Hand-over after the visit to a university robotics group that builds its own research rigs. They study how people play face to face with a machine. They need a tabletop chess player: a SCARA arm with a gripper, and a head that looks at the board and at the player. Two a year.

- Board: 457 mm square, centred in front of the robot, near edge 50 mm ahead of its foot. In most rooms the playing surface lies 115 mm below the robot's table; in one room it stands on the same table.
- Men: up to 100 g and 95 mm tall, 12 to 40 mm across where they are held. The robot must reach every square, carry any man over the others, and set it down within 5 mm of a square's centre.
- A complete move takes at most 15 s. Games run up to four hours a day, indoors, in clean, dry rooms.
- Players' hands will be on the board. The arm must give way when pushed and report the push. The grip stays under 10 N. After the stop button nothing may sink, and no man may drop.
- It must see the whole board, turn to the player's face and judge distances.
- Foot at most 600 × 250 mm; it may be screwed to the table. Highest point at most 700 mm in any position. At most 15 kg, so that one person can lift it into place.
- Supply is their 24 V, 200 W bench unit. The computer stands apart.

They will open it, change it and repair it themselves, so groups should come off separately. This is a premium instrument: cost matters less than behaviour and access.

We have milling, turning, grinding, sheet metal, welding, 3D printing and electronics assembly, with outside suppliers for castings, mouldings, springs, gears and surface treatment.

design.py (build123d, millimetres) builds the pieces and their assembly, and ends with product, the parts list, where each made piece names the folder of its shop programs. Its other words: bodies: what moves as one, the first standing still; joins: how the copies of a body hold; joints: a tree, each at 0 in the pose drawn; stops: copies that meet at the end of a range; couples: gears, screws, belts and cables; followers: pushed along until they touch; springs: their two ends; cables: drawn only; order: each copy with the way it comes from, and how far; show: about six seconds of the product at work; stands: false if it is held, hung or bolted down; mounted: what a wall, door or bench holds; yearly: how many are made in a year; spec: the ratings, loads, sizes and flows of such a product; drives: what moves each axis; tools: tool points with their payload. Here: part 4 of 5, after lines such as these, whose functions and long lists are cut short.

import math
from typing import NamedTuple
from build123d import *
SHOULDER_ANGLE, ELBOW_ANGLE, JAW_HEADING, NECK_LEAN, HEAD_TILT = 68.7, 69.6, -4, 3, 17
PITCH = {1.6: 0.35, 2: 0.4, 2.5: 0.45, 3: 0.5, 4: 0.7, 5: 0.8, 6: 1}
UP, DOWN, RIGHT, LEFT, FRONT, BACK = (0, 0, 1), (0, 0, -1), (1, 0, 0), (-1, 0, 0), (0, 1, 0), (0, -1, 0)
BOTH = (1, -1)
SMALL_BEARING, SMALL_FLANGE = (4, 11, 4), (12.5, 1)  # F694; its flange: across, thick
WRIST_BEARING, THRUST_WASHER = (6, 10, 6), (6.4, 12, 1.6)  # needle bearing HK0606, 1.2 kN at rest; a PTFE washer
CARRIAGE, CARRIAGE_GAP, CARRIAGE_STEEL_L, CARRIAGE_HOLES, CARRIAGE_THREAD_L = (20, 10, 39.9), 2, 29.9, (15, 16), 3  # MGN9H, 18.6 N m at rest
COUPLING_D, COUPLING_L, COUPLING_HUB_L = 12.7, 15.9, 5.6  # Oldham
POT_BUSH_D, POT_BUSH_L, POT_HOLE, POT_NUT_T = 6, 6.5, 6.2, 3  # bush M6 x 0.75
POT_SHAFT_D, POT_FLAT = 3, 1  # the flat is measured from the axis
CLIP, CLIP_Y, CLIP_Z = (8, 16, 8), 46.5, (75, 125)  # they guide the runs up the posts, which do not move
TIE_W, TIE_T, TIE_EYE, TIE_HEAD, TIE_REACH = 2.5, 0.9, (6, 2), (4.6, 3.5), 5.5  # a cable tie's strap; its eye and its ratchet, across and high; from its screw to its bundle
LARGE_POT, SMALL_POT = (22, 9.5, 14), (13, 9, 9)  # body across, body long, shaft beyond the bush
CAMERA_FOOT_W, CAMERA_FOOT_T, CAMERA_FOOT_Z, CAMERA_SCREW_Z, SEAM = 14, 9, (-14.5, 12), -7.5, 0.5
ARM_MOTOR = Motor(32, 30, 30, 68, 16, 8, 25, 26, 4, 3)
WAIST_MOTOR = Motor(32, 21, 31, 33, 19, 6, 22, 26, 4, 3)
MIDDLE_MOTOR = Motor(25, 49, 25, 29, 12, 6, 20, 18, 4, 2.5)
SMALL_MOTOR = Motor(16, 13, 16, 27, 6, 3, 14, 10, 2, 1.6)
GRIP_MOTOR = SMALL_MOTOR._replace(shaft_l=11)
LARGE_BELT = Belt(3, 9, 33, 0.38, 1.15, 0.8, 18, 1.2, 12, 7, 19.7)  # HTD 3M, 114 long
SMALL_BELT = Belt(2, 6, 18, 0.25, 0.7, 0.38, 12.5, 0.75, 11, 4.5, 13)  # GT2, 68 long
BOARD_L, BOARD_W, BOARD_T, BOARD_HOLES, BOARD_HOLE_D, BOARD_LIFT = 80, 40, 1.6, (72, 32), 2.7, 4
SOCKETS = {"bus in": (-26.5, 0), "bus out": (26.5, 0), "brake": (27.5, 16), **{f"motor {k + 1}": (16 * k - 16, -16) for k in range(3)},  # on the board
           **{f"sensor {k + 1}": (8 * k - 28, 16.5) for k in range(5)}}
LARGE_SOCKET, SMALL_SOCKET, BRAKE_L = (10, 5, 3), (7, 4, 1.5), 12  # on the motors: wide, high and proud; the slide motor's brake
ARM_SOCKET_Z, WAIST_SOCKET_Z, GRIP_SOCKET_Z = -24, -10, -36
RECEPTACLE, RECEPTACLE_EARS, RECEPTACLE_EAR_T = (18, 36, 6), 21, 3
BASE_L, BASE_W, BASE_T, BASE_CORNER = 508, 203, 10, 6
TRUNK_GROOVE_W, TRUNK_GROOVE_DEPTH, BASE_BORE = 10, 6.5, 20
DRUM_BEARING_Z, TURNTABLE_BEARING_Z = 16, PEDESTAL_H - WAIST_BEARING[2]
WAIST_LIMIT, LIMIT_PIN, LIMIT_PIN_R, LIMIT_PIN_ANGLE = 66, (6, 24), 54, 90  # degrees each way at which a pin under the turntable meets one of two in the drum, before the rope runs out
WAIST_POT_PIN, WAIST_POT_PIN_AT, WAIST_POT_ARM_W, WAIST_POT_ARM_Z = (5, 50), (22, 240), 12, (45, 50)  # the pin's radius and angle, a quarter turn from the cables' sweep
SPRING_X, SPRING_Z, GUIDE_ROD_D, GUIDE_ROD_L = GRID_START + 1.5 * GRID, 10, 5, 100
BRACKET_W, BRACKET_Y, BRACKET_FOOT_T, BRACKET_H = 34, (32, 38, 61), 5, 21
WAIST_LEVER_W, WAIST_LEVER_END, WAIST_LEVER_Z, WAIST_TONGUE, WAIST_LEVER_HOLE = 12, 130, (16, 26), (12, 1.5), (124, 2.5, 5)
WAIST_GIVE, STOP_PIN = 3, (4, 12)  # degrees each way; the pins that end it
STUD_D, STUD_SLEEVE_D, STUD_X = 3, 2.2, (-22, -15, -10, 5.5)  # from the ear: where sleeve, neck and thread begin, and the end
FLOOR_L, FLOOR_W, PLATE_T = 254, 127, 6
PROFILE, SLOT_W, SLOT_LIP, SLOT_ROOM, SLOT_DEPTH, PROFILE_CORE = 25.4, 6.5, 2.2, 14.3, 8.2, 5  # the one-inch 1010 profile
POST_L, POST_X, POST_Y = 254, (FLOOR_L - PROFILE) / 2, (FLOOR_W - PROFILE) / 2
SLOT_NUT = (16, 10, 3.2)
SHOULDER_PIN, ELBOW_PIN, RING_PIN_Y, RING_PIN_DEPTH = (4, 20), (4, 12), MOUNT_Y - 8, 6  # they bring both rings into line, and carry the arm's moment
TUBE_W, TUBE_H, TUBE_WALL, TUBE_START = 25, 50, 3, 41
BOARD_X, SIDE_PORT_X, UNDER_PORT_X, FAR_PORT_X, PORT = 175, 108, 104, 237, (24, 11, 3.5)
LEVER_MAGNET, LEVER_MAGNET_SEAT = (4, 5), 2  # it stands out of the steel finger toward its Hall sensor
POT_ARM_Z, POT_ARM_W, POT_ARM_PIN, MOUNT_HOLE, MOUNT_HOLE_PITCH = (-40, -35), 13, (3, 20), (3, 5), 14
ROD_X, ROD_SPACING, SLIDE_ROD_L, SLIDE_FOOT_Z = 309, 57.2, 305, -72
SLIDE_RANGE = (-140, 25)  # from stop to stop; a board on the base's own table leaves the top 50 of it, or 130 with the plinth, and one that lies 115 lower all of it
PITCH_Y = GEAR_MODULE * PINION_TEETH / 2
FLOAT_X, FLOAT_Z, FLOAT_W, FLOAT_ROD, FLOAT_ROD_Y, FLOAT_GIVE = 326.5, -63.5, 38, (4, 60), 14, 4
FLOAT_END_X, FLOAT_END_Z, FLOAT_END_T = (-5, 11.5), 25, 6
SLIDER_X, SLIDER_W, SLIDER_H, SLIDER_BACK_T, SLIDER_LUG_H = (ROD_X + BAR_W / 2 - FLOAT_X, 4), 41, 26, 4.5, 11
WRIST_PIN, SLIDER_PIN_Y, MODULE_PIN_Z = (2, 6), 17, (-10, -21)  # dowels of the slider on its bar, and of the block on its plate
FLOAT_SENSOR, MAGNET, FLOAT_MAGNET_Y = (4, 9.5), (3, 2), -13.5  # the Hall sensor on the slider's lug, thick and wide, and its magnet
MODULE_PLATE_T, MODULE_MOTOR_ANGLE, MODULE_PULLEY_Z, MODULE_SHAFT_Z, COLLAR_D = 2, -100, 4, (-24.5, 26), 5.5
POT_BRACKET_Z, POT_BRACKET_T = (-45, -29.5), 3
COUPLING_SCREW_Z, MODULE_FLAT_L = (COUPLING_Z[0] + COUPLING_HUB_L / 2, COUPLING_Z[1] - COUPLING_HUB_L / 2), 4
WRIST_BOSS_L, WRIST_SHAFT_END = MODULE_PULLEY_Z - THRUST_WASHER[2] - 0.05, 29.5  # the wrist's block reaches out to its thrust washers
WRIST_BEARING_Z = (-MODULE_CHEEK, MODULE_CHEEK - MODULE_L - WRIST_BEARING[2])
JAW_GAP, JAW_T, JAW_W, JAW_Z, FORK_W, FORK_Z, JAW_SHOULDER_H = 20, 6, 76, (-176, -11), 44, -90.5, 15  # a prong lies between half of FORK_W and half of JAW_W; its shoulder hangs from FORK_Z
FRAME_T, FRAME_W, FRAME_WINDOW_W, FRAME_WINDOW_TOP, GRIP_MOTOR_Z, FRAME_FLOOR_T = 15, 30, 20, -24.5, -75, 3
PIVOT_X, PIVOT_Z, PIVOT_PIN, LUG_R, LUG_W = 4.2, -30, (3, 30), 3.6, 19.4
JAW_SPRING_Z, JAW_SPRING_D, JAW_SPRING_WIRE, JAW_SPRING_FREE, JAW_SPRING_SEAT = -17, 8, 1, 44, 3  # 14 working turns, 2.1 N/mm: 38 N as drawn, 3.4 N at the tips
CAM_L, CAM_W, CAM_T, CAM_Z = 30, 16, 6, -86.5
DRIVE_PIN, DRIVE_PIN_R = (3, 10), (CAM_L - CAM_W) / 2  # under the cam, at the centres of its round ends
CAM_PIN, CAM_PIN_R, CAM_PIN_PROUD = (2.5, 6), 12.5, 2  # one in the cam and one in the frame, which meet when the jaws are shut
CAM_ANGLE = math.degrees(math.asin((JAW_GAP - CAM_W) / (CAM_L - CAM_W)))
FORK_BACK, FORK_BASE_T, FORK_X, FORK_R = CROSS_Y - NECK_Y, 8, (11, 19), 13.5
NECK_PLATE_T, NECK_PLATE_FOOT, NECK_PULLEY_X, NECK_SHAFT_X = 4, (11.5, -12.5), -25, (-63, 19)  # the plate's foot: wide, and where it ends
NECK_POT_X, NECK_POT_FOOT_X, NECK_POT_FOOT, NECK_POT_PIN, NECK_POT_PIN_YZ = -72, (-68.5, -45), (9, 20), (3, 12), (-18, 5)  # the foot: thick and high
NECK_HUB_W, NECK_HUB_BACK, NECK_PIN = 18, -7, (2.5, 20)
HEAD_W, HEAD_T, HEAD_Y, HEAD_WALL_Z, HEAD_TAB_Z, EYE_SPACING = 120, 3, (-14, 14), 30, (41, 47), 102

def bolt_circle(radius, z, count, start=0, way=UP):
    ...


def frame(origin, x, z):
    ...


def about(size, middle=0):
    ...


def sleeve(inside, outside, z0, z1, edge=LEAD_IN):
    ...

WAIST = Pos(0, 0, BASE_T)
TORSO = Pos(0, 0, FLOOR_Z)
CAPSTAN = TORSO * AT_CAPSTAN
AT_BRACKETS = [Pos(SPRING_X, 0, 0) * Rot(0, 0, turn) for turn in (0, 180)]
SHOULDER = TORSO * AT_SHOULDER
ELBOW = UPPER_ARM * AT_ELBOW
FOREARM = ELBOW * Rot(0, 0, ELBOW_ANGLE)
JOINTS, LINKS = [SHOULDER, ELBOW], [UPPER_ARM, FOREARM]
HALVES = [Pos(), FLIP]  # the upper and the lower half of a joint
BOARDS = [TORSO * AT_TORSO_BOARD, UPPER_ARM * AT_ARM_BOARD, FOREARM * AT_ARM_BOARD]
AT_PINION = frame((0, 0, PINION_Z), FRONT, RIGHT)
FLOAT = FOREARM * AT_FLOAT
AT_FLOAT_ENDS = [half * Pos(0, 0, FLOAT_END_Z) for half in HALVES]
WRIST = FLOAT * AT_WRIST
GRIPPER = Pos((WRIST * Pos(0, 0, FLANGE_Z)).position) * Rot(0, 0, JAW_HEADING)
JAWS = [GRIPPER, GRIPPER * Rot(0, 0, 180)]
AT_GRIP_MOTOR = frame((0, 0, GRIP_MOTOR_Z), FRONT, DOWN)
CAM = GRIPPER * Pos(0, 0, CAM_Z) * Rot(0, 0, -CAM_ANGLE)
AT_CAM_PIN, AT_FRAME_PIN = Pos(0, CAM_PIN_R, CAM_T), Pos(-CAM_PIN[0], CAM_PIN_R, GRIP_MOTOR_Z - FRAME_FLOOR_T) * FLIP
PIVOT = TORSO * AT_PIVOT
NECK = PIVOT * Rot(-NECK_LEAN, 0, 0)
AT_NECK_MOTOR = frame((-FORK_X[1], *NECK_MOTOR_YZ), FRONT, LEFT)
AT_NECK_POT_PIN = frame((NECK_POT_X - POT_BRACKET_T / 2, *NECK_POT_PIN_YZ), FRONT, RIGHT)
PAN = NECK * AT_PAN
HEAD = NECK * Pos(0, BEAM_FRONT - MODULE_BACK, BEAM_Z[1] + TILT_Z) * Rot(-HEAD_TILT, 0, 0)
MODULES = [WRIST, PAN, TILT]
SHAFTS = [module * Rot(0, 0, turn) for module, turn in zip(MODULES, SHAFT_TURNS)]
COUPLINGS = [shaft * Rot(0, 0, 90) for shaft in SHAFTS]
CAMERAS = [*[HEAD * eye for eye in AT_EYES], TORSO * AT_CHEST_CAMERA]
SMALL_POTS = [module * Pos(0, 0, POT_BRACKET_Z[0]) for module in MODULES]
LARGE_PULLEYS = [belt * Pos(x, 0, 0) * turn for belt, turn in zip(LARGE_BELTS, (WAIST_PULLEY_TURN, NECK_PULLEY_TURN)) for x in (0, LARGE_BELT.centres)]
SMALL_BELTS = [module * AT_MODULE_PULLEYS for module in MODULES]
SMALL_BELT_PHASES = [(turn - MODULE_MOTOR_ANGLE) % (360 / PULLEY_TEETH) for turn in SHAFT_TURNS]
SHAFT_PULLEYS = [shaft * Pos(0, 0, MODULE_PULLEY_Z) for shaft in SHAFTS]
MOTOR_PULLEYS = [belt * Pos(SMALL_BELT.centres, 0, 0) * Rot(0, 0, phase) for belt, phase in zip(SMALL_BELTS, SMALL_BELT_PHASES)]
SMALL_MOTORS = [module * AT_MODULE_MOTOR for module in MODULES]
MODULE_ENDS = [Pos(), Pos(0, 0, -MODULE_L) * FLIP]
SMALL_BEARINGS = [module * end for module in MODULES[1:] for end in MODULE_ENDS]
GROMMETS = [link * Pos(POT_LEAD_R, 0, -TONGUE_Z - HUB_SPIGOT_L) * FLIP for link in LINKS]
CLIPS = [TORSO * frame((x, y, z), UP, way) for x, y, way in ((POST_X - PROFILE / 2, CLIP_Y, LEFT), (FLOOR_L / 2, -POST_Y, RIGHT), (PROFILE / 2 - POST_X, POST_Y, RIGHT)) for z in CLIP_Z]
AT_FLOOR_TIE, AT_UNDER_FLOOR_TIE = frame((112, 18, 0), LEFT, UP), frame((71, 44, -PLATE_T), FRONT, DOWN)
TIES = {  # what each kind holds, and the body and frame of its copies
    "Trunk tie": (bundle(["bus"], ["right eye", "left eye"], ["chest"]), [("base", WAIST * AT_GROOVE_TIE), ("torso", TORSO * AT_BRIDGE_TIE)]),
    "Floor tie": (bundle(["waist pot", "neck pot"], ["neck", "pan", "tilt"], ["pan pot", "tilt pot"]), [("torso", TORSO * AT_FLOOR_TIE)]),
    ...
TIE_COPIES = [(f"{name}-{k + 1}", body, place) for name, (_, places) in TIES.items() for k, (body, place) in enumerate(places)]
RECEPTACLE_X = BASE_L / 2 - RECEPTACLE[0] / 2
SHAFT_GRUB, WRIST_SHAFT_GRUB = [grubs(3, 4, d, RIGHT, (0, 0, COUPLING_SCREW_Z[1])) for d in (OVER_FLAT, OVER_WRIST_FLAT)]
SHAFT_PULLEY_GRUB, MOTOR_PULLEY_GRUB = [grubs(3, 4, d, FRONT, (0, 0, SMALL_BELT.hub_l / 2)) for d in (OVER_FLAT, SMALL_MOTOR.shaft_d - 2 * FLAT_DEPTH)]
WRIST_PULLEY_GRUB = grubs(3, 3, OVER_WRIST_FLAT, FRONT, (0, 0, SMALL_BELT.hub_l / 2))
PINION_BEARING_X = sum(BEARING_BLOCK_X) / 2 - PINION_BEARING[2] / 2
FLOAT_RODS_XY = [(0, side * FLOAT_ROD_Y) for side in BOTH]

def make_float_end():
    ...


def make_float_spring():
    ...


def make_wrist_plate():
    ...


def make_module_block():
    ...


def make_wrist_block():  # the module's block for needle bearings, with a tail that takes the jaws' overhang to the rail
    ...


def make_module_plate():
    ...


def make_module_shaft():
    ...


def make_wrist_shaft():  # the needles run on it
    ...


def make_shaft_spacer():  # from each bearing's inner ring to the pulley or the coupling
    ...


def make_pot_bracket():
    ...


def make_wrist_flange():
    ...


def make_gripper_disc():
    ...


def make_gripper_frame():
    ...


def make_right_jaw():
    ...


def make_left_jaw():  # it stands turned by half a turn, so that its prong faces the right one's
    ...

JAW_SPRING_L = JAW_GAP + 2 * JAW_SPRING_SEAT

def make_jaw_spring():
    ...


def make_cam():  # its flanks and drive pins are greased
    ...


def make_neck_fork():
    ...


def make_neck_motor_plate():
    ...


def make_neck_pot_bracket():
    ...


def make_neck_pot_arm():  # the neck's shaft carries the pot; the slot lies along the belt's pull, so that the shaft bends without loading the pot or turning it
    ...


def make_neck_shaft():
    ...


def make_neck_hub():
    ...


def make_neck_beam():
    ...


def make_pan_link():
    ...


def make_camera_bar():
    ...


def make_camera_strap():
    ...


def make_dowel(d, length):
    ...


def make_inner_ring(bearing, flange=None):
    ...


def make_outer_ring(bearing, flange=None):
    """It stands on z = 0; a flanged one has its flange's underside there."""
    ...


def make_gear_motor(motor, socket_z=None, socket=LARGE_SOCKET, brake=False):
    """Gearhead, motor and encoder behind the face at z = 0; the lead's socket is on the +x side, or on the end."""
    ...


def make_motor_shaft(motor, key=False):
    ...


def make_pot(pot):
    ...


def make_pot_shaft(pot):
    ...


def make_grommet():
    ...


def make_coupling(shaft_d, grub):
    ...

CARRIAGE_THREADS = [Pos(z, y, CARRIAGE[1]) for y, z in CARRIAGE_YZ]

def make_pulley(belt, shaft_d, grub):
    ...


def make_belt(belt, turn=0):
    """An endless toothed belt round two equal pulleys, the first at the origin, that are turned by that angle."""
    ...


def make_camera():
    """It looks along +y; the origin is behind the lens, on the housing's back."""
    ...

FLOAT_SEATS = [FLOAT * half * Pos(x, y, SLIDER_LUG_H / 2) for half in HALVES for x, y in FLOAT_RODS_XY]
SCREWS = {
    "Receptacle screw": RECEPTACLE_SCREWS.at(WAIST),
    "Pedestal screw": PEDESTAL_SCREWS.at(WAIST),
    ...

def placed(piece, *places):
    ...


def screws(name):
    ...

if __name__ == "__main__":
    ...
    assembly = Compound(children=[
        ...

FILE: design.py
        *placed(make_float_end(), *[FLOAT * place for place in AT_FLOAT_ENDS]),  # Float end
        *placed(make_dowel(*FLOAT_ROD), *[FLOAT * Pos(x, y, -FLOAT_ROD[1] / 2) for x, y in FLOAT_RODS_XY]),  # Float rod
        *placed(make_float_spring(), *FLOAT_SEATS),  # Float spring
        FLOAT * make_wrist_plate(),  # Wrist plate-1
        WRIST * make_wrist_block(),  # Wrist block-1
        SHAFTS[0] * make_wrist_shaft(),  # Wrist shaft-1
        *placed(sleeve(WRIST_BEARING[0] + 0.02, WRIST_BEARING[1], 0, WRIST_BEARING[2], edge=0.3), *[WRIST * Pos(0, 0, z) for z in WRIST_BEARING_Z]),  # Needle bearing
        *placed(sleeve(*THRUST_WASHER[:2], 0, THRUST_WASHER[2], edge=0), *[WRIST * end * Pos(0, 0, WRIST_BOSS_L) for end in MODULE_ENDS]),  # Thrust washer
        COUPLINGS[0] * make_coupling(WRIST_BEARING[0], WRIST_SHAFT_GRUB),  # Wrist coupling-1
        SHAFT_PULLEYS[0] * make_pulley(SMALL_BELT, WRIST_BEARING[0], WRIST_PULLEY_GRUB),  # Wrist pulley-1
        *placed(make_module_block(), *MODULES[1:]),  # Module block
        *placed(make_module_plate(), *MODULES),  # Module plate
        *placed(make_module_shaft(), *SHAFTS[1:]),  # Module shaft
        *placed(make_shaft_spacer(), *SMALL_BEARINGS),  # Shaft spacer
        *placed(make_coupling(SMALL_BEARING[0], SHAFT_GRUB), *COUPLINGS[1:]),  # Coupling
        *placed(make_pot_bracket(), *MODULES),  # Pot bracket
        *placed(make_pot(SMALL_POT), *SMALL_POTS),  # Small pot
        *placed(make_pot_shaft(SMALL_POT), *[coupling * Pos(0, 0, POT_BRACKET_Z[0]) for coupling in COUPLINGS]),  # Small pot shaft
        *placed(make_inner_ring(SMALL_BEARING, SMALL_FLANGE), *SMALL_BEARINGS),  # Small bearing inner ring
        *placed(make_outer_ring(SMALL_BEARING, SMALL_FLANGE), *SMALL_BEARINGS),  # Small bearing outer ring
        *placed(make_gear_motor(SMALL_MOTOR), *SMALL_MOTORS),  # Small motor
        *placed(make_motor_shaft(SMALL_MOTOR), *[pulley * Pos(0, 0, -MODULE_PULLEY_Z) for pulley in MOTOR_PULLEYS]),  # Small motor shaft
        *placed(make_pulley(SMALL_BELT, SMALL_BEARING[0], SHAFT_PULLEY_GRUB), *SHAFT_PULLEYS[1:]),  # Shaft pulley
        *placed(make_pulley(SMALL_BELT, SMALL_MOTOR.shaft_d, MOTOR_PULLEY_GRUB), *MOTOR_PULLEYS),  # Motor pulley
        SMALL_BELTS[0] * make_belt(SMALL_BELT, SMALL_BELT_PHASES[0]),  # Wrist belt-1
        SMALL_BELTS[1] * make_belt(SMALL_BELT, SMALL_BELT_PHASES[1]),  # Pan belt-1
        SMALL_BELTS[2] * make_belt(SMALL_BELT, SMALL_BELT_PHASES[2]),  # Tilt belt-1
        GRIPPER * make_wrist_flange(),  # Wrist flange-1
        GRIPPER * make_gripper_disc(),  # Gripper disc-1
        GRIPPER * make_gripper_frame(),  # Gripper frame-1
        JAWS[0] * make_right_jaw(),  # Right jaw-1
        JAWS[1] * make_left_jaw(),  # Left jaw-1
        *placed(make_dowel(*PIVOT_PIN), *[jaw * frame((PIVOT_X, -FRAME_W / 2, PIVOT_Z), RIGHT, FRONT) for jaw in JAWS]),  # Jaw pin
        GRIPPER * frame((-JAW_SPRING_L / 2, 0, JAW_SPRING_Z), FRONT, RIGHT) * make_jaw_spring(),  # Jaw spring-1
        CAM * make_cam(),  # Cam-1
        *placed(make_dowel(*DRIVE_PIN), *[CAM * Pos(0, side * DRIVE_PIN_R, CAM_T - DRIVE_PIN[1]) for side in BOTH]),  # Drive pin
        *placed(make_dowel(*CAM_PIN), *[pin * Pos(0, 0, CAM_PIN_PROUD - CAM_PIN[1]) for pin in (CAM * AT_CAM_PIN, GRIPPER * AT_FRAME_PIN)]),  # Cam pin
        GRIPPER * AT_GRIP_MOTOR * make_gear_motor(GRIP_MOTOR, GRIP_SOCKET_Z, SMALL_SOCKET),  # Grip motor-1
        CAM * frame((0, 0, GRIP_MOTOR_Z - CAM_Z), FRONT, DOWN) * make_motor_shaft(GRIP_MOTOR),  # Grip motor shaft-1
        *placed(make_grommet(), *GROMMETS),  # Grommet
        PIVOT * make_neck_fork(),  # Neck fork-1
        PIVOT * make_neck_motor_plate(),  # Neck motor plate-1
        PIVOT * make_neck_pot_bracket(),  # Neck pot bracket-1
        PIVOT * make_neck_pot_arm(),  # Neck pot arm-1
        PIVOT * AT_NECK_POT_PIN * make_dowel(*NECK_POT_PIN),  # Neck pot pin-1
        PIVOT * AT_NECK_MOTOR * make_gear_motor(MIDDLE_MOTOR),  # Neck motor-1
        LARGE_PULLEYS[3] * Pos(0, 0, NECK_PULLEY_X + FORK_X[1]) * make_motor_shaft(MIDDLE_MOTOR),  # Neck motor shaft-1
        NECK * make_neck_shaft(),  # Neck shaft-1
        NECK * make_neck_hub(),  # Neck hub-1
        NECK * Pos(0, 0, -NECK_PIN[1] / 2) * make_dowel(*NECK_PIN),  # Neck pin-1
        NECK * make_neck_beam(),  # Neck beam-1
        PAN * make_pan_link(),  # Pan link-1
        HEAD * make_camera_bar(),  # Camera bar-1
        *placed(make_camera(), *CAMERAS),  # Camera
        CAMERAS[2] * make_camera_strap(),  # Camera strap-1
        *screws("Receptacle screw"),  # Receptacle screw
        *screws("Pedestal screw"),  # Pedestal screw
        *screws("Tab screw"),  # Tab screw
        *screws("Pedestal cap screw"),  # Pedestal cap screw
        *screws("Retainer screw"),  # Retainer screw
        *screws("Drum flange screw"),  # Drum flange screw
        *screws("Foot screw"),  # Foot screw
        *screws("Waist lever screw"),  # Waist lever screw
        *screws("Bracket screw"),  # Bracket screw
        *screws("Bracket set screw"),  # Bracket set screw
        *screws("Turntable screw"),  # Turntable screw
        *screws("Bridge screw"),  # Bridge screw
        *screws("Post screw"),  # Post screw
        *screws("Cross plate screw"),  # Cross plate screw
        *screws("Shoulder plate screw"),  # Shoulder plate screw
        *screws("Gearbox screw"),  # Gearbox screw
        *screws("Waist motor plate screw"),  # Waist motor plate screw
        *screws("Hanger screw"),  # Hanger screw
        *screws("Waist motor screw"),  # Waist motor screw
        *screws("Torso board screw"),  # Torso board screw
        *screws("Arm board screw"),  # Arm board screw
        *screws("Cover screw"),  # Cover screw
        *screws("Joint cap screw"),  # Joint cap screw
        *screws("Inner plate screw"),  # Inner plate screw
        *screws("Arm motor screw"),  # Arm motor screw
        *screws("Ring screw"),  # Ring screw
        *screws("Hub screw"),  # Hub screw
        *screws("Tongue screw"),  # Tongue screw
        *screws("Eye screw"),  # Eye screw
        *screws("Hall sensor screw"),  # Hall sensor screw
        *screws("Plug screw"),  # Plug screw
        *screws("Waist pot set screw"),  # Waist pot set screw
        *screws("Pot arm set screw"),  # Pot arm set screw
        *screws("Lever set screw"),  # Lever set screw
        *screws("Side plate screw"),  # Side plate screw
        *screws("Guide screw"),  # Guide screw
        *screws("Slide motor screw"),  # Slide motor screw
        *screws("Sleeve set screw"),  # Sleeve set screw
        *screws("Pinion set screw"),  # Pinion set screw
        *screws("Clamp screw"),  # Clamp screw
        *screws("Tee screw"),  # Tee screw
        *screws("Stop screw"),  # Stop screw
        *screws("Rack screw"),  # Rack screw
        *screws("Strip screw"),  # Strip screw
        *screws("Slider screw"),  # Slider screw
        *screws("Float end screw"),  # Float end screw
        *screws("Carriage screw"),  # Carriage screw
        *screws("Float sensor screw"),  # Float sensor screw
        *screws("Float rail screw"),  # Float rail screw
        *screws("Wrist block screw"),  # Wrist block screw
        *screws("Wrist module screw"),  # Wrist module screw
        *screws("Pan module screw"),  # Pan module screw
        *screws("Tilt module screw"),  # Tilt module screw
        *screws("Module plate screw"),  # Module plate screw
        *screws("Module motor screw"),  # Module motor screw
        *screws("Grip motor screw"),  # Grip motor screw
        *screws("Coupling set screw"),  # Coupling set screw
        *screws("Pot set screw"),  # Pot set screw
        *screws("Large pulley set screw"),  # Large pulley set screw
        *screws("Wrist pulley set screw"),  # Wrist pulley set screw
        *screws("Shaft pulley set screw"),  # Shaft pulley set screw
        *screws("Motor pulley set screw"),  # Motor pulley set screw
        *screws("Flange set screw"),  # Flange set screw
        *screws("Flange screw"),  # Flange screw
        *screws("Frame screw"),  # Frame screw
        *screws("Cam set screw"),  # Cam set screw
        *screws("Fork screw"),  # Fork screw
        *screws("Neck pot screw"),  # Neck pot screw
        *screws("Neck plate screw"),  # Neck plate screw
        *screws("Neck motor screw"),  # Neck motor screw
        *screws("Beam screw"),  # Beam screw
        *screws("Neck shaft set screw"),  # Neck shaft set screw
        *screws("Link set screw"),  # Link set screw
        *screws("Head camera screw"),  # Head camera screw
        *screws("Chest camera screw"),  # Chest camera screw
        *screws("Strap screw"),  # Strap screw
        *screws("Tie screw"),  # Tie screw
    ])


# ================================================================ the product
def copies(name, k=0, each=1):
    """The k-th run of that many copies."""
    return [f"{name}-{k * each + i + 1}" for i in range(each)]


def each_of(k, *names, each=1):
    return [copy for name in names for copy in copies(name, k, each)]


def share(name, k=0, of=1):
    """The k-th of so many equal shares of a set of screws."""
    return copies(name, k, len(SCREWS[name].places) // of)


def shares(k, of, *names):
    return [copy for name in names for copy in share(name, k, of)]


def spot(f, *point):
    return list((f * Pos(*point or (0, 0, 0))).position)


def way(f, direction=UP):
    return list(Vector(spot(f, *direction)) - f.position)


def anodised(colour):
    return f"{colour} anodised aluminium"


ALUMINIUM, STAINLESS = "aluminium 6061-T6", "stainless steel 303"
GREY, PALE_GREEN, LIME, LILAC, CYAN, CREAM = map(anodised, ("#858585", "#a0d4a0", "#a8cc20", "#c8a0c8", "#68d4d4", "#e0dcb4"))
MADE = {
    "Base plate": (ALUMINIUM, GREY), "Pedestal": (ALUMINIUM, anodised("#e4a474")), "Key tab": (ALUMINIUM, anodised("#403c30")), "Bearing spacer": (ALUMINIUM, GREY),
    "Pedestal cap": ("stainless steel 304", "stainless steel"), "Drum": (ALUMINIUM, PALE_GREEN), "Drum flange": (ALUMINIUM, CREAM), "Retainer": (ALUMINIUM, GREY),

    "Lever foot": (ALUMINIUM, CYAN), "Waist lever": (ALUMINIUM, GREY), "Spring bracket": (ALUMINIUM, anodised("#84bcdc")), "Guide rod": (STAINLESS, "stainless steel"),
    "Waist spring": ("spring steel", "steel"), "Turntable": (ALUMINIUM, anodised("#e4a474")), "Floor plate": (ALUMINIUM, GREY),
    "Rail": ("aluminium 6063-T6", anodised("#2c2c2c")), "Post": ("aluminium 6063-T6", anodised("#2c2c2c")), "Cross plate": (ALUMINIUM, GREY), "Shoulder plate": (ALUMINIUM, GREY),
    "Pot bridge": (ALUMINIUM, anodised("#78c0a8")), "Gearbox block": (ALUMINIUM, GREY), "Capstan": ("alloy steel 42CrMo4", "ground steel"), "Capstan hanger": ("acrylic", "clear"),
    "Axis board": ("FR4", "green"), "Shoulder block": (ALUMINIUM, LILAC), "Elbow block": (ALUMINIUM, LILAC), "Joint ring": (ALUMINIUM, anodised("#00d4a0")),
    "Inner plate": (ALUMINIUM, anodised("#68d058")), "Joint cap": (ALUMINIUM, anodised("#40b480")), "Motor hub": (ALUMINIUM, LILAC), "Sensor hub": (ALUMINIUM, LILAC),
    "Tongue": (ALUMINIUM, LIME), "Spring lever": ("steel C45", "#e0b0e0 paint"), "Spring rod": ("spring steel", "steel"), "Eye bracket": (ALUMINIUM, CYAN),
    "Pot arm": (ALUMINIUM, anodised("#f04070")), "Upper arm tube": (ALUMINIUM, anodised("#6098d0")), "Forearm tube": (ALUMINIUM, anodised("#6098d0")),
    "Board cover": (ALUMINIUM, anodised("#6098d0")), "Left side plate": (ALUMINIUM, PALE_GREEN), "Right side plate": (ALUMINIUM, PALE_GREEN), "Guide block": (ALUMINIUM, anodised("#b0e0e0")),
    "Motor block": (ALUMINIUM, anodised("#f0dcc8")), "Bearing block": (ALUMINIUM, anodised("#109858")), "Pinion shaft": (STAINLESS, "stainless steel"),
    "Pinion": ("brass C360", "brass"), "Rack": (STAINLESS, "stainless steel"), "Rack strip": (ALUMINIUM, anodised("#b8dc50")), "Rack tee": (ALUMINIUM, anodised("#90dc70")),
    "Top bar": (ALUMINIUM, anodised("#90a4dc")), "Bottom bar": (ALUMINIUM, anodised("#b050b0")), "Float slider": (ALUMINIUM, anodised("#c060b8")),
    "Float end": (ALUMINIUM, anodised("#b098d8")), "Float spring": ("spring steel", "steel"), "Wrist plate": (ALUMINIUM, CREAM), "Module block": (ALUMINIUM, LILAC),
    "Module plate": (ALUMINIUM, CREAM), "Module shaft": ("alloy steel 42CrMo4", "ground steel"), "Shaft spacer": (STAINLESS, "stainless steel"),
    "Wrist block": (ALUMINIUM, LILAC), "Pot bracket": (ALUMINIUM, CYAN),
    "Wrist flange": (ALUMINIUM, anodised("#d0b088")), "Gripper disc": (ALUMINIUM, GREY), "Gripper frame": (ALUMINIUM, anodised("#585858")), "Right jaw": ("PA12", "#22a412 plastic"), "Left jaw": ("PA12", "#22a412 plastic"),
    "Jaw spring": ("spring steel", "steel"), "Cam": (ALUMINIUM, anodised("#343434")), "Neck fork": (ALUMINIUM, anodised("#e8b0b0")), "Neck motor plate": (ALUMINIUM, anodised("#d4c840")),
    "Neck pot bracket": (ALUMINIUM, PALE_GREEN), "Neck shaft": ("alloy steel 42CrMo4", "ground steel"), "Neck hub": (ALUMINIUM, GREY), "Neck beam": ("aluminium 6063-T6", anodised("#5c54c8")),
    "Pan link": (ALUMINIUM, CYAN), "Camera bar": (ALUMINIUM, anodised("#38e020")), "Camera strap": (ALUMINIUM, anodised("#343434")), "Waist motor plate": (ALUMINIUM, GREY),
    "Gearbox lid": (ALUMINIUM, GREY), "Waist pot arm": (ALUMINIUM, anodised("#f04070")), "Neck pot arm": (ALUMINIUM, PALE_GREEN), "Wrist shaft": ("bearing steel 100Cr6", "ground steel"),
}
FOLDERS = {"Top bar": "end_bar", "Bottom bar": "end_bar"}


def thread(d, start, end, pitch=None, male=False):
    return {"male": male, "d": d, "pitch": pitch or PITCH[d], "from": list(start), "to": list(end)}


def unit(name, finish, grams, *threads, material="steel"):
    return {"bought": name, "material": material, "finish": finish, "grams": grams, **({"threads": list(threads)} if threads else {})}


def motor_pieces(piece, name, motor, finish, grams):
    holes = [thread(motor.thread, place.position, spot(place, 0, 0, -2.3 * motor.thread)) for place in bolt_circle(motor.circle / 2, 0, motor.count)]
    return {piece: unit(name, finish, grams, *holes), f"{piece} shaft": unit(name, "steel", round(0.006 * motor.shaft_d ** 2 * (motor.shaft_l + 6), 1))}


def bearing_pieces(piece, name, inner_grams, outer_grams, finish="ground steel"):
    return {f"{piece} inner ring": unit(name, "ground steel", inner_grams, material="bearing steel"), f"{piece} outer ring": unit(name, finish, outer_grams, material="bearing steel")}


def pot_pieces(piece, name, finish, grams):
    return {piece: unit(name, finish, grams, thread(POT_BUSH_D, (0, 0, 0), (0, 0, POT_BUSH_L), 0.75, male=True), material="aluminium"), f"{piece} shaft": unit(name, "steel", 1)}


def pulley_piece(name, belt, shaft_d, grams):
    return unit(name, anodised("#202020"), grams, thread(3, (0, shaft_d / 2, belt.hub_l / 2), (0, belt.hub_d / 2, belt.hub_l / 2)), material="aluminium")


def coupling_piece(shaft_d):
    holes = [thread(3, (d / 2, 0, z), (COUPLING_D / 2, 0, z)) for d, z in zip((POT_SHAFT_D, shaft_d), COUPLING_SCREW_Z)]
    return unit(f"Oldham coupling {COUPLING_D} x {COUPLING_L}, bores {shaft_d} and {POT_SHAFT_D}", anodised("#343434"), 4, *holes, material="aluminium")


FLOAT_RAIL_NAME = "profile rail and carriage miniature 9, long, 49 long, 2.55 kN"
MODULE_NAMES = ("Wrist", "Pan", "Tilt")
ARM_MOTOR_NAME = "planetary gear motor 32 mm, 24 V 30 W, 86:1, 43 rpm, 4 N m, with encoder and rear shaft"
BOUGHT = {
    **motor_pieces("Arm motor", ARM_MOTOR_NAME, ARM_MOTOR, "#343434 paint", 420),
    "Arm motor stub": unit(ARM_MOTOR_NAME, "steel", 1.4),
    **motor_pieces("Waist motor", "planetary gear motor 32 mm, 24 V 20 W, 51:1, 100 rpm, 0.7 N m, with encoder", WAIST_MOTOR, "#343434 paint", 210),
    **motor_pieces("Slide motor", "planetary gear motor 25 mm, 24 V 10 W, 24:1, 250 rpm, 0.3 N m, with encoder and spring-applied brake 24 V 2 W", MIDDLE_MOTOR, "#404040 paint", 190),
    **motor_pieces("Neck motor", "planetary gear motor 25 mm, 24 V 10 W, 400:1, 15 rpm, 2 N m, with encoder, output on two ball bearings", MIDDLE_MOTOR, "#404040 paint", 190),
    **motor_pieces("Small motor", "planetary gear motor 16 mm, 24 V 2 W, 157:1, 50 rpm, 0.2 N m, with encoder, output on two ball bearings", SMALL_MOTOR, "#a4a0a0 paint", 38),
    **motor_pieces("Grip motor", "planetary gear motor 16 mm, 24 V 2 W, 270:1, 29 rpm, 0.35 N m, with encoder", GRIP_MOTOR, "#a4a0a0 paint", 38),
    **bearing_pieces("Waist bearing", "crossed roller bearing RA8008, 80 x 96 x 8", 45, 65),
    **bearing_pieces("Joint bearing", "thin section bearing 50.8 x 63.5 x 6.35, four-point, 4 kN", 16, 23),
    **bearing_pieces("Tail bearing", "ball bearing 688ZZ, 8 x 16 x 5", 1.3, 2.7),
    **bearing_pieces("Pinion bearing", "ball bearing 686ZZ, 6 x 13 x 5", 0.9, 1.8),
    **bearing_pieces("Flanged bearing", "flanged ball bearing F626ZZ, 6 x 19 x 6", 2.5, 6.5, "#702020 steel"),
    **bearing_pieces("Small bearing", "flanged ball bearing F694ZZ, 4 x 11 x 4", 0.5, 1.4),
    **bearing_pieces("Capstan bearing", "flanged ball bearing F684ZZ, 4 x 9 x 4", 0.3, 0.8, "#a02020 steel"),
    **pot_pieces("Large pot", "rotary potentiometer 22 mm, 10k linear, conductive plastic, shaft 3, M6, with lead and SH plug", "#9484d4 plastic", 12),
    **pot_pieces("Small pot", "rotary potentiometer 13 mm, 10k linear, conductive plastic, shaft 3, M6, with lead and SH plug", "#c8e4dc plastic", 4),
    "Large pulley": pulley_piece("timing pulley HTD 3M, 16 teeth, 9 mm belt, bore 6", LARGE_BELT, MIDDLE_MOTOR.shaft_d, 6),
    "Shaft pulley": pulley_piece("timing pulley GT2, 16 teeth, 6 mm belt, bore 4", SMALL_BELT, SMALL_BEARING[0], 2.4),
    "Wrist pulley": pulley_piece("timing pulley GT2, 16 teeth, 6 mm belt, bore 6", SMALL_BELT, WRIST_BEARING[0], 1.9),
    "Coupling": coupling_piece(SMALL_BEARING[0]),
    "Wrist coupling": coupling_piece(WRIST_BEARING[0]),
    "Needle bearing": unit("drawn cup needle bearing HK0606, 6 x 10 x 6", "bright steel", 1.5),
    "Thrust washer": unit("ptfe washer M6, 6.4 x 12 x 1.6", "white plastic", 0.3, material="ptfe"),
    "Motor pulley": pulley_piece("timing pulley GT2, 16 teeth, 6 mm belt, bore 3", SMALL_BELT, SMALL_MOTOR.shaft_d, 2.6),
    "Large belt": {**unit("timing belt round-tooth 3 mm, 9 wide, endless, 114 long, 38 teeth", "black rubber", 2.5, material="rubber"), "flexible": True},
    **{f"{axis} belt": {**unit(f"timing belt round-tooth 2 mm, 6 wide, endless, 68 long, 34 teeth, for the {axis.lower()}", "black rubber", 0.5, material="rubber"), "flexible": True}
       for axis in MODULE_NAMES},
    "Waist rope": {**unit("steel wire rope 0.8 mm, 7 x 49, with plain ends and a ball swaged on its middle", "steel", 3), "flexible": True},
    "Rope stud": unit("hand-crimp stud M3 for 0.8 mm rope", "stainless steel", 1, thread(STUD_D, (0, 0, STUD_X[2]), (0, 0, STUD_X[3]), male=True)),
    "Rope nut": {"bought": f"ISO4032 M{STUD_D}"},
    "Eye bearing": unit("spherical plain bearing GE4E, 4 x 12 x 5", "steel", 3),
    "Ball bush": unit("linear ball bush KH1026, 10 x 17 x 26", "steel", 15),
    "Slide rod": unit("hardened and ground shaft 10 h6 x 305", "#68686c steel", 188),
    "Float rail": unit(FLOAT_RAIL_NAME, "ground steel", 18, material="bearing steel"),
    "Float carriage": unit(FLOAT_RAIL_NAME, "ground steel", 26, *[thread(3, hole.position, spot(hole, 0, 0, -CARRIAGE_THREAD_L)) for hole in CARRIAGE_THREADS], material="bearing steel"),
    "Float sensor": unit("linear Hall sensor in a flat housing, 5 V, with lead and SH plug", "#303030 plastic", 1, material="plastic"),
    "Float rod": unit("hardened and ground shaft 4 h6 x 60", "ground steel", 5.9),
    "Magnet": {"bought": "MAGNET %gx%g" % MAGNET},
    "Lever magnet": {"bought": "MAGNET %gx%g" % LEVER_MAGNET},
    "Hall sensor": unit("linear Hall position sensor, 5 V, +-6 mm", "#303030 plastic", 12, material="plastic"),
    "Camera": unit("USB camera 5 V 1 W", "#383838 plastic", 32, thread(3, (0, -CAMERA_FOOT_T, CAMERA_SCREW_Z), (0, 7 - CAMERA_FOOT_T, CAMERA_SCREW_Z)), material="plastic"),
    "Receptacle": unit("keyed panel connector, 24 ways, 2 mm pitch, 3 A a way", "black plastic", 6, material="plastic"),
    "Slot nut": unit("T-slot nut for one-inch profile, M5", "zinc steel", 3.5, thread(5, (0, 0, 0), (0, 0, -SLOT_NUT[2]))),
    "Board spacer": unit("solder-on spacer M2.5 x 4", "tin", 0.4, thread(2.5, (0, 0, 0), (0, 0, -BOARD_LIFT))),
    "Grommet": unit("split rubber grommet for a 5.2 hole", "black rubber", 0.1, material="rubber"),
    "Port grommet": unit("oblong rubber grommet for a 24 x 11 slot", "black rubber", 0.4, material="rubber"),
    "Cable clip": unit("self-adhesive cable clip, 14 x 6 inside", "black plastic", 0.4, material="plastic"),
    **{name: unit(f"cable tie 2.5 x 110, screw eye M2.5, nylon, 80 N, as {name.lower()}", "black plastic", 0.3, material="pa66") for name in TIES},
    "Pot nut": {"bought": "ISO4035 M6x0.75"},
    **{name: {"bought": "ISO2338 %gx%g" % size} for name, size in (("Stop pin", STOP_PIN), ("Shoulder pin", SHOULDER_PIN), ("Elbow pin", ELBOW_PIN), ("Wrist pin", WRIST_PIN),
                                                                  ("Jaw pin", PIVOT_PIN), ("Cam pin", CAM_PIN), ("Neck pin", NECK_PIN), ("Drive pin", DRIVE_PIN),
                                                                  ("Waist pot pin", WAIST_POT_PIN), ("Pot arm pin", POT_ARM_PIN), ("Neck pot pin", NECK_POT_PIN), ("Limit pin", LIMIT_PIN))},
    **{name: {"bought": f"{s.standard} M{s.d:g}x{s.length:g}"} for name, s in SCREWS.items()},
}


# ---------------------------------------------------------------- what moves as one
def board(k):
    return copies("Axis board", k) + copies("Board spacer", k, 4)


def joint_housing(j):
    return (each_of(j, "Joint ring", "Inner plate", "Joint cap", "Joint bearing outer ring", each=2) + each_of(j, "Tail bearing outer ring", "Arm motor", "Arm motor stub", "Pot arm", "Pot arm pin")
            + copies("Large pot shaft", j + 1) + shares(j, 2, "Joint cap screw", "Inner plate screw", "Arm motor screw", "Ring screw", "Pot arm set screw"))


def joint_output(j):
    return (each_of(j, "Tongue", "Joint bearing inner ring", each=2) + each_of(j + 1, "Large pot", "Pot nut") + board(j + 1) + copies("Board cover", j) + copies("Port grommet", j, 3)
            + each_of(j, "Motor hub", "Sensor hub", "Tail bearing inner ring", "Arm motor shaft", "Spring lever", "Spring rod", "Eye bracket", "Eye bearing", "Lever magnet", "Hall sensor", "Grommet")
            + shares(j, 2, "Hub screw", "Tongue screw", "Eye screw", "Hall sensor screw", "Lever set screw", "Arm board screw", "Cover screw"))


def module_housing(m):
    bearings = copies("Module block", m - 1) + copies("Small bearing outer ring", m - 1, 2) if m else ["Wrist block-1"] + each_of(0, "Needle bearing", "Thrust washer", each=2)
    return (bearings + each_of(m, "Module plate", "Pot bracket", "Small pot", "Small motor") + [f"{MODULE_NAMES[m]} belt-1"] + copies("Pot nut", m + 4)
            + shares(m, 3, "Module plate screw", "Module motor screw"))


def module_output(m):
    shaft = (each_of(m - 1, "Module shaft", "Coupling", "Shaft pulley", "Shaft pulley set screw") + each_of(m - 1, "Small bearing inner ring", "Shaft spacer", each=2) if m
             else each_of(0, "Wrist shaft", "Wrist coupling", "Wrist pulley", "Wrist pulley set screw"))
    return shaft + each_of(m, "Small pot shaft", "Coupling set screw", "Pot set screw")


def module_rotor(m):
    return each_of(m, "Small motor shaft", "Motor pulley", "Motor pulley set screw")


def large_pulley(k):
    return each_of(k, "Large pulley", "Large pulley set screw")


BODIES = {
    "base": ["Base plate-1"],
    "drum": each_of(0, "Drum", "Retainer", "Lever foot", "Waist lever", "Waist bearing outer ring") + each_of(0, "Drum flange", "Rope stud", "Limit pin", each=2) + copies("Rope nut", 0, 4)
    + shares(0, 1, "Retainer screw", "Drum flange screw", "Foot screw", "Waist lever screw"),
    "torso": each_of(0, "Floor plate", "Turntable", "Waist rope", "Cross plate", "Shoulder plate", "Pot bridge", "Gearbox block", "Capstan hanger", "Waist motor", "Large pot", "Pot nut",
                     "Shoulder block", "Neck fork", "Neck motor plate", "Neck pot bracket", "Neck motor", "Camera strap", "Waist motor plate", "Gearbox lid", "Neck pot arm", "Neck pot pin")
    + ["Waist bearing outer ring-2", "Limit pin-3", "Large pot-4", "Pot nut-4", "Camera-3"] + each_of(0, "Rail", "Large belt", "Capstan bearing outer ring", "Shoulder pin", each=2) + copies("Post", 0, 4)
    + copies("Slot nut", 0, 8) + copies("Cable clip", 0, 6) + copies("Flanged bearing outer ring", 0, 3) + board(0) + joint_housing(0)
    + shares(0, 1, "Turntable screw", "Bridge screw", "Post screw", "Cross plate screw", "Shoulder plate screw", "Gearbox screw", "Hanger screw", "Waist motor screw", "Torso board screw",
             "Fork screw", "Neck pot screw", "Neck plate screw", "Neck motor screw", "Chest camera screw", "Strap screw", "Waist motor plate screw"),
    "capstan": ["Capstan-1", "Flanged bearing inner ring-3"] + copies("Capstan bearing inner ring", 0, 2) + large_pulley(0),
    "waist rotor": ["Waist motor shaft-1"] + large_pulley(1),
    "upper arm": ["Upper arm tube-1", "Elbow block-1"] + copies("Elbow pin", 0, 2) + share("Plug screw") + joint_output(0) + joint_housing(1),
    "forearm": each_of(0, "Forearm tube", "Left side plate", "Right side plate", "Motor block", "Bearing block", "Slide motor", "Pinion bearing outer ring")
    + each_of(0, "Guide block", "Ball bush", each=4) + shares(0, 1, "Side plate screw", "Guide screw", "Slide motor screw") + joint_output(1),
    "pinion": each_of(0, "Pinion", "Pinion shaft", "Slide motor shaft", "Pinion bearing inner ring", "Sleeve set screw", "Pinion set screw"),
    "slide": each_of(0, "Rack", "Rack strip", "Top bar", "Bottom bar", "Float slider", "Float carriage", "Float sensor") + each_of(0, "Rack tee", "Slide rod", "Wrist pin", each=2)
    + shares(0, 1, "Clamp screw", "Tee screw", "Stop screw", "Rack screw", "Strip screw", "Slider screw", "Carriage screw", "Float sensor screw") + copies("Float spring", 0, 4),
    "wrist": ["Wrist plate-1", "Float rail-1", "Magnet-1"] + each_of(0, "Float end", "Float rod", each=2) + copies("Wrist pin", 1, 2) + module_housing(0)
    + shares(0, 1, "Float end screw", "Wrist module screw", "Wrist block screw", "Float rail screw"),
    "wrist rotor": module_rotor(0),
    "gripper": each_of(0, "Wrist flange", "Gripper disc", "Gripper frame", "Jaw spring") + copies("Jaw pin", 0, 2) + ["Grip motor-1", "Cam pin-2"] + module_output(0)
    + shares(0, 1, "Flange set screw", "Flange screw", "Frame screw", "Grip motor screw"),
    "cam": ["Cam-1", "Grip motor shaft-1", "Cam set screw-1", "Cam pin-1"] + copies("Drive pin", 0, 2),
    "right jaw": ["Right jaw-1"],
    "left jaw": ["Left jaw-1"],
    "neck": each_of(0, "Neck beam", "Neck hub", "Neck shaft", "Neck pin") + copies("Flanged bearing inner ring", 0, 2) + ["Large pot shaft-4"] + large_pulley(2) + module_housing(1)
    + shares(0, 1, "Beam screw", "Neck shaft set screw", "Pan module screw"),
    "neck rotor": ["Neck motor shaft-1"] + large_pulley(3),
    "pan rotor": module_rotor(1),
    "pan link": ["Pan link-1"] + share("Link set screw") + module_output(1) + module_output(2),
    "head": ["Camera bar-1"] + copies("Camera", 0, 2) + shares(0, 1, "Head camera screw", "Tilt module screw") + module_housing(2),
    "tilt rotor": module_rotor(2),
}
TIE_SCREW_OF = dict(zip([tie for tie, _, _ in TIE_COPIES], share("Tie screw")))
for tie_copy, tie_body, _ in TIE_COPIES:
    BODIES[tie_body] += [tie_copy, TIE_SCREW_OF[tie_copy]]


def pairs(join, firsts, seconds):
    return [[a, b, join] for a, b in zip(firsts, seconds, strict=True)]


def twice(names):
    return [name for name in names for _ in BOTH]


JOINS = [
    *pairs("press", copies("Stop pin", 0, 2), ["Base plate-1"] * 2),
    *pairs("press", copies("Limit pin", 0, 3), ["Drum-1", "Drum-1", "Turntable-1"]),
    *pairs("press", copies("Waist bearing inner ring", 0, 2), ["Pedestal-1"] * 2),
    *pairs("press", copies("Waist bearing outer ring", 0, 2), ["Drum-1", "Turntable-1"]),
    *pairs("press", ["Waist pot pin-1", *copies("Pot arm pin", 0, 2), "Neck pot pin-1"], ["Pedestal-1", "Shoulder block-1", "Elbow block-1", "Neck pot bracket-1"]),
    *pairs("press", copies("Grommet", 0, 2), copies("Sensor hub", 0, 2)),
    *pairs("press", copies("Port grommet", 0, 6), ["Upper arm tube-1"] * 3 + ["Forearm tube-1"] * 3),
    *pairs("glue", copies("Cable clip", 0, len(CLIPS)), twice(["Post-1", "Post-3", "Post-2"])),
    *pairs("press", copies("Flanged bearing outer ring", 0, 3), ["Neck fork-1", "Neck fork-1", "Floor plate-1"]),
    *pairs("press", copies("Flanged bearing inner ring", 0, 3), ["Neck shaft-1", "Neck shaft-1", "Capstan-1"]),
    *pairs("press", copies("Small bearing outer ring", 0, 4), twice(copies("Module block", 0, 2))),
    *pairs("press", copies("Small bearing inner ring", 0, 4), twice(copies("Module shaft", 0, 2))),
    *pairs("press", copies("Needle bearing", 0, 2), ["Wrist block-1"] * 2),
    ["Capstan bearing outer ring-1", "Capstan hanger-1", "press"],
    *pairs("press", copies("Capstan bearing inner ring", 0, 2), ["Capstan-1"] * 2),
    *pairs("press", each_of(0, "Shoulder pin", "Elbow pin", each=2), twice(["Shoulder block-1", "Elbow block-1"])),
    *pairs("press", copies("Spring rod", 0, 2), copies("Spring lever", 0, 2)),
    *pairs("press", copies("Joint bearing outer ring", 0, 4), copies("Joint ring", 0, 4)),
    *pairs("press", copies("Joint bearing inner ring", 0, 4), ["Motor hub-1", "Sensor hub-1", "Motor hub-2", "Sensor hub-2"]),
    *pairs("press", copies("Tail bearing outer ring", 0, 2), ["Inner plate-2", "Inner plate-4"]),
    *pairs("glue", copies("Tail bearing inner ring", 0, 2), copies("Arm motor shaft", 0, 2)),  # slid on with a medium-strength anaerobic retaining compound, which lets go for service
    *pairs("press", copies("Eye bearing", 0, 2), copies("Eye bracket", 0, 2)),
    *pairs("glue", [*copies("Lever magnet", 0, 2), "Magnet-1"], [*copies("Spring lever", 0, 2), "Wrist plate-1"]),
    *pairs("solder", copies("Board spacer", 0, 12), twice(twice(copies("Axis board", 0, 3)))),
    *pairs("press", copies("Ball bush", 0, 4), copies("Guide block", 0, 4)),
    ["Pinion bearing outer ring-1", "Bearing block-1", "press"],
    ["Pinion bearing inner ring-1", "Pinion shaft-1", "press"],
    *pairs("clamp", twice(["Top bar-1", "Bottom bar-1"]), copies("Slide rod", 0, 2) * 2),
    *pairs("press", copies("Wrist pin", 0, 4), twice(["Bottom bar-1", "Wrist plate-1"])),
    *pairs("press", copies("Drive pin", 0, 2), ["Cam-1"] * 2),
    *pairs("press", copies("Cam pin", 0, 2), ["Cam-1", "Gripper frame-1"]),
    *pairs("press", copies("Float rod", 0, 2) * 2, twice(copies("Float end", 0, 2))),
    *pairs("press", copies("Jaw pin", 0, 2), ["Gripper frame-1"] * 2),
    *pairs("press", ["Neck pin-1"] * 2, ["Neck hub-1", "Neck shaft-1"]),
]


# ---------------------------------------------------------------- axes and drives
def hinge(name, on, moves, f, axis=UP, span=None):
    return {"name": name, "type": "hinge", "on": on, "moves": moves, "at": spot(f), "axis": way(f, axis), **({"range": list(span)} if span else {})}


def slide(name, on, moves, f, span):
    return {"name": name, "type": "slide", "on": on, "moves": moves, "at": spot(f), "axis": list(UP), "range": list(span)}


def around(pose, low, high):
    return round(low - pose), round(high - pose)


JAW_SWING = (-2.3, 6)
GRIP_RANGE = (round(-CAM_ANGLE, 1), round(90 - CAM_ANGLE))
TOOL_POINT = spot(GRIPPER, 0, (JAW_W + FORK_W) / 4, JAW_Z[0] + 10)  # a man is held between two facing prongs
AXES = [
    hinge("waist", "base", "torso", WAIST * Pos(0, 0, TURNTABLE_BEARING_Z), span=(-60, 60)),
    hinge("waist spring", "base", "drum", WAIST * Pos(0, 0, DRUM_BEARING_Z), span=(-WAIST_GIVE, WAIST_GIVE)),
    hinge("capstan", "torso", "capstan", CAPSTAN),
    hinge("waist rotor", "torso", "waist rotor", LARGE_PULLEYS[1], DOWN),
    hinge("shoulder", "torso", "upper arm", SHOULDER, span=around(SHOULDER_ANGLE, -60, 120)),
    hinge("elbow", "upper arm", "forearm", ELBOW, span=around(ELBOW_ANGLE, 0, 150)),
    slide("lift", "forearm", "slide", FOREARM * Pos(ROD_X, 0, 0), SLIDE_RANGE),
    hinge("pinion", "forearm", "pinion", FOREARM * AT_PINION * Pos(0, 0, PINION_BEARING_X)),
    slide("wrist float", "slide", "wrist", FLOAT, (-FLOAT_GIVE, FLOAT_GIVE)),
    hinge("wrist roll", "wrist", "gripper", WRIST, DOWN, (-90, 90)),
    hinge("wrist rotor", "wrist", "wrist rotor", MOTOR_PULLEYS[0], DOWN),
    hinge("grip", "gripper", "cam", CAM, DOWN, GRIP_RANGE),
    *[hinge(name, "gripper", name, jaw * Pos(PIVOT_X, 0, PIVOT_Z), BACK, JAW_SWING) for name, jaw in zip(("right jaw", "left jaw"), JAWS)],
    hinge("neck lean", "torso", "neck", PIVOT, LEFT, around(NECK_LEAN, -10, 50)),  # further back, the beam meets its motor
    hinge("neck rotor", "torso", "neck rotor", LARGE_PULLEYS[3]),
    hinge("head pan", "neck", "pan link", PAN, span=(-70, 70)),
    hinge("pan rotor", "neck", "pan rotor", MOTOR_PULLEYS[1]),
    hinge("head tilt", "pan link", "head", HEAD, LEFT, around(NECK_LEAN + HEAD_TILT, -20, 70)),
    hinge("tilt rotor", "head", "tilt rotor", MOTOR_PULLEYS[2]),
]
SHAFT_PULLEY_COPIES = ["Wrist pulley-1", *copies("Shaft pulley", 0, 2)]
COUPLES = [
    {"follows": "capstan", "drive": "waist", "between": ["Capstan-1", "Drum-1"], "belt": "Waist rope-1", "crossed": True},
    {"follows": "waist rotor", "drive": "capstan", "between": ["Large pulley-2", "Large pulley-1"], "belt": "Large belt-1"},
    {"follows": "neck rotor", "drive": "neck lean", "between": ["Large pulley-4", "Large pulley-3"], "belt": "Large belt-2"},
    {"follows": "pinion", "drive": "lift", "ratio": math.degrees(1 / PITCH_Y), "between": ["Pinion-1", "Rack-1"]},
    *[{"follows": rotor, "drive": axis, "between": [f"Motor pulley-{m + 1}", SHAFT_PULLEY_COPIES[m]], "belt": f"{MODULE_NAMES[m]} belt-1"}
      for m, (rotor, axis) in enumerate((("wrist rotor", "wrist roll"), ("pan rotor", "head pan"), ("tilt rotor", "head tilt")))],
]


def drive(joint, motor, k, rated, peak, speed):
    return {"joint": joint, "by": each_of(k, motor, f"{motor} shaft"), "rated": rated, "peak": peak, "speed": speed}


DRIVES = [  # where a belt carries less than its gearhead gives, the belt sets the rating
    drive("waist", "Waist motor", 0, 6, 10, 45),
    drive("shoulder", "Arm motor", 0, 4, 6, 120),
    drive("elbow", "Arm motor", 1, 4, 6, 120),
    {**drive("lift", "Slide motor", 0, 30, 50, 200), "brake": True},
    drive("wrist roll", "Small motor", 0, 0.13, 0.3, 180),
    drive("grip", "Grip motor", 0, 0.35, 0.5, 170),
    drive("neck lean", "Neck motor", 0, 0.76, 2, 45),
    drive("head pan", "Small motor", 1, 0.13, 0.3, 120),
    drive("head tilt", "Small motor", 2, 0.13, 0.3, 120),
]


def spring(copy, body, other, f, start, end):
    return {"copy": copy, "from": [body, spot(f, *start)], "to": [other, spot(f, *end)]}


SPRINGS = [
    *[spring(f"Waist spring-{k + 1}", "drum", "base", WAIST * place, (0, WAIST_LEVER_W / 2, SPRING_Z), (0, BRACKET_Y[0], SPRING_Z)) for k, place in enumerate(AT_BRACKETS)],
    *[spring(f"Float spring-{k + 1}", "slide", "wrist", FLOAT * half, (x, y, SLIDER_LUG_H / 2), (x, y, FLOAT_END_Z))
      for k, (half, (x, y)) in enumerate((half, xy) for half in HALVES for xy in FLOAT_RODS_XY)],
    spring("Jaw spring-1", "left jaw", "right jaw", GRIPPER, (-JAW_SPRING_L / 2, 0, JAW_SPRING_Z), (JAW_SPRING_L / 2, 0, JAW_SPRING_Z)),
]
STOPS = [
    *[{"joint": "waist spring", "at": side * WAIST_GIVE, "between": ["Waist lever-1", pin]} for side, pin in zip(BOTH, copies("Stop pin", 0, 2))],
    *[{"joint": "wrist float", "at": side * FLOAT_GIVE, "between": [end, "Float slider-1"]} for side, end in zip((-1, 1), copies("Float end", 0, 2))],
    {"joint": "grip", "at": GRIP_RANGE[0], "between": copies("Cam pin", 0, 2)},
    {"joint": "lift", "at": SLIDE_RANGE[0], "between": ["Stop screw-1", "Guide block-2"]},
    {"joint": "lift", "at": SLIDE_RANGE[1], "between": ["Bottom bar-1", "Guide block-1"]},
]

# ---------------------------------------------------------------- electrics
# Supply: a 24 V 200 W unit, the latching stop button, its relay and the host stand off the robot; all reach it at the 24-way receptacle.
#   Motor rail   24 V, 4.6 A with all drives at their rating, through a 5 A slow fuse, a shunt clamp and the stop relay's changeover contact.
#                The button cuts all nine drives and lays the rail on 2 ohms, so that the motors brake through their bridges' diodes; the sensors stay live.
#   Logic rail   24 V, 0.2 A, through a 0.5 A fuse, unswitched; each axis board steps it down to 5 V, 0.5 A, for its processor, encoders, pots and Hall sensors.
#   USB          5 V, 0.2 A to each of the three cameras, from the host.
# The bus cable (both rails, ground and RS-485; seven cores of AWG 22, two each for motor rail and ground) runs receptacle - board 1 - board 2 - board 3.
# The boards are equal, so some of their sockets stay free; 1.4 m of slow bus needs no terminator. A board in reset keeps off the bus.
# Each board has three DRV8231A bridges of 3.7 A. The processor reads each one's current, and sets its limit through a DAC; the limit is nil until it is set.
#   Board 1, under the floor   limits: neck lean 0.3 A, pan 0.15 A, tilt 0.15 A    sensors: waist, neck, pan and tilt pots
#   Board 2, in the upper arm  limits: waist 0.9 A, shoulder 1.9 A, elbow 1.9 A    sensors: shoulder pot, shoulder spring's Hall sensor
#   Board 3, in the forearm    limits: lift 0.75 A, wrist 0.15 A, grip 0.15 A      sensors: elbow and wrist pots, Hall sensors of elbow spring and wrist float
# Board 3 switches the slide motor's brake, 0.08 A from the motor rail: with that rail cut it holds the slide, and the jaws keep their grip. There are no fans.
# The slide is homed against its top stop and the cam against its pin, at a third of their limits, where the current rises and the encoder stands.
# The lift rises 100 with a man and 70 without, and comes down the last 10 at 40 mm/s.
# At any height it stops when the float has given 1 of its 4: the prongs then bear on the board, a man, a hand or the table with 5 N.
# The cam shuts the jaws at a tenth of its limit, so that the spring sets the grip and the hooks only keep it in the middle.
# A motor's lead has six cores, with its encoder's: AWG 24 and 28 on board 2, else AWG 30. Jackets end 20 short of the plugs, and the cores turn singly.
# A tie grips the jackets at both ends of every loop, so that no plug or tag is pulled or bent as a joint moves; each loop is longer than its joint's range asks.
# An arm board is plugged up outside its hatch, and the slack is drawn back through the ports into the loops before their ties are drawn tight.
PLUG_Z, BUS_PLUG = BOARD_T + 8, (37, BOARD_T + 3)  # the top of an upright plug; the end and height of the bus plugs, which lie flat
BOARD_BODIES = ("torso", "upper arm", "forearm")
ONTO_PLUG, OFF_PLUG = (1, 0, -0.4), (1, 0, 0.4)  # an arm board's leads pass over its other plugs
POST_RUN_X, REAR_RUN_X, LOOP_Z = POST_X - (PROFILE + CLIP[2]) / 2, (FLOOR_L + CLIP[2]) / 2, -72  # the middles of the posts' clips; the foot of a joint's loop
POST_LANES = {"neck": (5.5, -1.5), "chest": (5.5, 1.5), "pan": (-1, 1.5), "tilt": (2, 1.5), "pan pot": (-1, -0.6), "tilt pot": (2.7, -0.6), "right eye": (-3.5, -1.5), "left eye": (0.5, -1.8)}


def via(body, f, *stations, lane=(0, 0)):
    """Points of a cable in a frame, from (point, heading) or (point, heading, across) stations; a lane lies so far across and square to it."""
    points = []
    for point, heading, *across in stations:
        point, heading = Vector(point), Vector(heading).normalized()
        for square in [heading.cross(Vector(side)).normalized() for side in across]:
            point += square.cross(heading) * lane[0] + square * lane[1]
        points.append([body, spot(f, *point), way(f, heading)])
    return points


def tie_middle(name):
    return [(min(sizes) + max(sizes)) / 2 for sizes in zip(*TIES[name][0].values())]


def lane_in(name, lead, spread=1.25):
    """Where a lead lies in the bundle of that tie, which opens a little between ties."""
    return [spread * (size - middle) for size, middle in zip(TIES[name][0][lead], tie_middle(name))]


def tied(name, k, lead, sense=1):
    """Through the k-th tie of that kind, along its x or against it."""
    body, place = TIES[name][1][k]
    return via(body, place, *[((sense * x, *tie_middle(name)), (sense, 0, 0), FRONT) for x in about(TIE_W)], lane=lane_in(name, lead, 1))


def plug(k, socket, heading):
    return via(BOARD_BODIES[k], BOARDS[k], ((*SOCKETS[socket], PLUG_Z), heading))


def bus_plug(k, end):
    """The bus comes in at a board's end -1, and leaves at its end 1."""
    return via(BOARD_BODIES[k], BOARDS[k], ((end * BUS_PLUG[0], 0, BUS_PLUG[1]), RIGHT))


def cable(d, *runs):
    return {"d": d, "finish": "black rubber", "through": [point for run in runs for point in run]}


def up_the_waist(lead):
    """From the receptacle along the groove, up the pedestal on the side away from the pot's arm, and onto the pot's bridge."""
    lane, z = lane_in("Trunk tie", lead, 1.1), TRUNK_GROOVE_DEPTH / 2 - BASE_T
    return (via("base", WAIST, ((RECEPTACLE_X - RECEPTACLE[0] / 2, -0.6, z), LEFT, BACK), lane=lane) + tied("Trunk tie", 0, lead, -1)
            + via("base", WAIST, ((13, -0.6, z), LEFT, BACK), ((-1.5, -0.6, 8), UP, BACK), ((-6, 9, 31), (-0.2, 0.6, 1), (-1, 0, -0.2)), lane=lane)
            + via("torso", TORSO, ((-6, 18, -10), (0.15, 0.1, 1), (-0.4, 1, 0)), ((13, 17, 8), (1, -0.35, 0.1), FRONT), lane=lane) + tied("Trunk tie", 1, lead))


def round_the_floor(socket, lead):
    """From a socket of board 1 outward, away from the drum, and round the floor's edge into the tie on top."""
    (along, across), (y, z), (beside, up) = SOCKETS[socket], lane_in("Floor tie", lead), tie_middle("Floor tie")
    middle = AT_FLOOR_TIE.position.Y - beside
    under = via("torso", TORSO, ((FLOOR_L / 2 - 6, (middle - along) / 2, -25), RIGHT)) if across > 0 else []
    edge = via("torso", TORSO, ((FLOOR_L / 2 + 12 + z, (2 * middle - along) / 3 - y, -8), UP), ((FLOOR_L / 2 - 2, middle - y, up + z), LEFT))
    return plug(0, socket, (0, -1, 0.3 * (across > 0))) + under + edge + tied("Floor tie", 0, lead)


def up_the_post(lead, *heights):
    return via("torso", TORSO, *[((POST_RUN_X, CLIP_Y, z), UP, FRONT) for z in (CLIP_Z[0] - CLIP[0], CLIP_Z[1] + CLIP[0], *heights)], lane=POST_LANES[lead])

def from_the_floor(socket, lead, *heights):
    return round_the_floor(socket, lead) + via("torso", TORSO, ((96, 22, 26), (0, 0.6, 1), BACK), lane=lane_in("Floor tie", lead, 1.6)) + up_the_post(lead, *heights)


def from_the_trunk(lead):
    return up_the_waist(lead) + via("torso", TORSO, ((74, 26, 34), (0.8, 0.7, 1), FRONT), lane=lane_in("Trunk tie", lead, 1.6)) + up_the_post(lead)


def up_the_neck(lead):
    """Along the cross plate behind the chest camera, round the neck's pivot and up the beam's front."""
    lane = lane_in("Neck tie", lead)
    return (via("torso", TORSO, ((POST_RUN_X - 1, CLIP_Y - 1, 164), UP, RIGHT), lane=lane) + tied("Neck tie", 0, lead)
            + via("torso", TORSO, ((40, 43, 184), LEFT, UP), ((27, 59, 183), FRONT, UP), lane=lane)
            + via("neck", NECK, ((21, 23, 23), (-0.5, 0.5, 1), (-1, -1, 0)), ((-2, 18, 58), (-0.35, -0.25, 1), LEFT), lane=lane) + tied("Neck tie", 1, lead, -1) + tied("Neck tie", 2, lead, -1))


def to_the_head(lead):
    """The loop for pan and tilt, which hangs in front of the neck."""
    lane = lane_in("Head tie", lead)
    return (up_the_neck(lead) + via("neck", NECK, ((-19, 24, 195), (-0.4, 0.5, 1), LEFT), ((-28, 62, 240), (0, 0.8, 1), LEFT), lane=lane)
            + via("head", HEAD, ((-16, 56, 4), (0.3, -0.4, 1), BACK), ((-9.5, 30, 21), BACK, RIGHT), lane=lane) + tied("Head tie", 0, lead))


def over_the_head(lead, x):
    return to_the_head(lead) + via("head", HEAD, ((x - 12, HEAD_Y[0] + 1.5, HEAD_WALL_Z + 3.5), (-0.8, -1, 0)), ((x - 30, -25, 22), (-1, -0.1, -1)))


def into_link(j, lane):
    """Up through the link's under port; the lane lies so far along and across it."""
    x, y = lane
    return via(BOARD_BODIES[j + 1], LINKS[j], ((UNDER_PORT_X + x, y, -TUBE_H / 2), (1, 0, 0.7)))


def out_of_link(j, lane):
    x, y = lane
    return via(BOARD_BODIES[j + 1], LINKS[j], ((FAR_PORT_X + x, y, 2 - TUBE_H / 2), (1, 0, -1)))
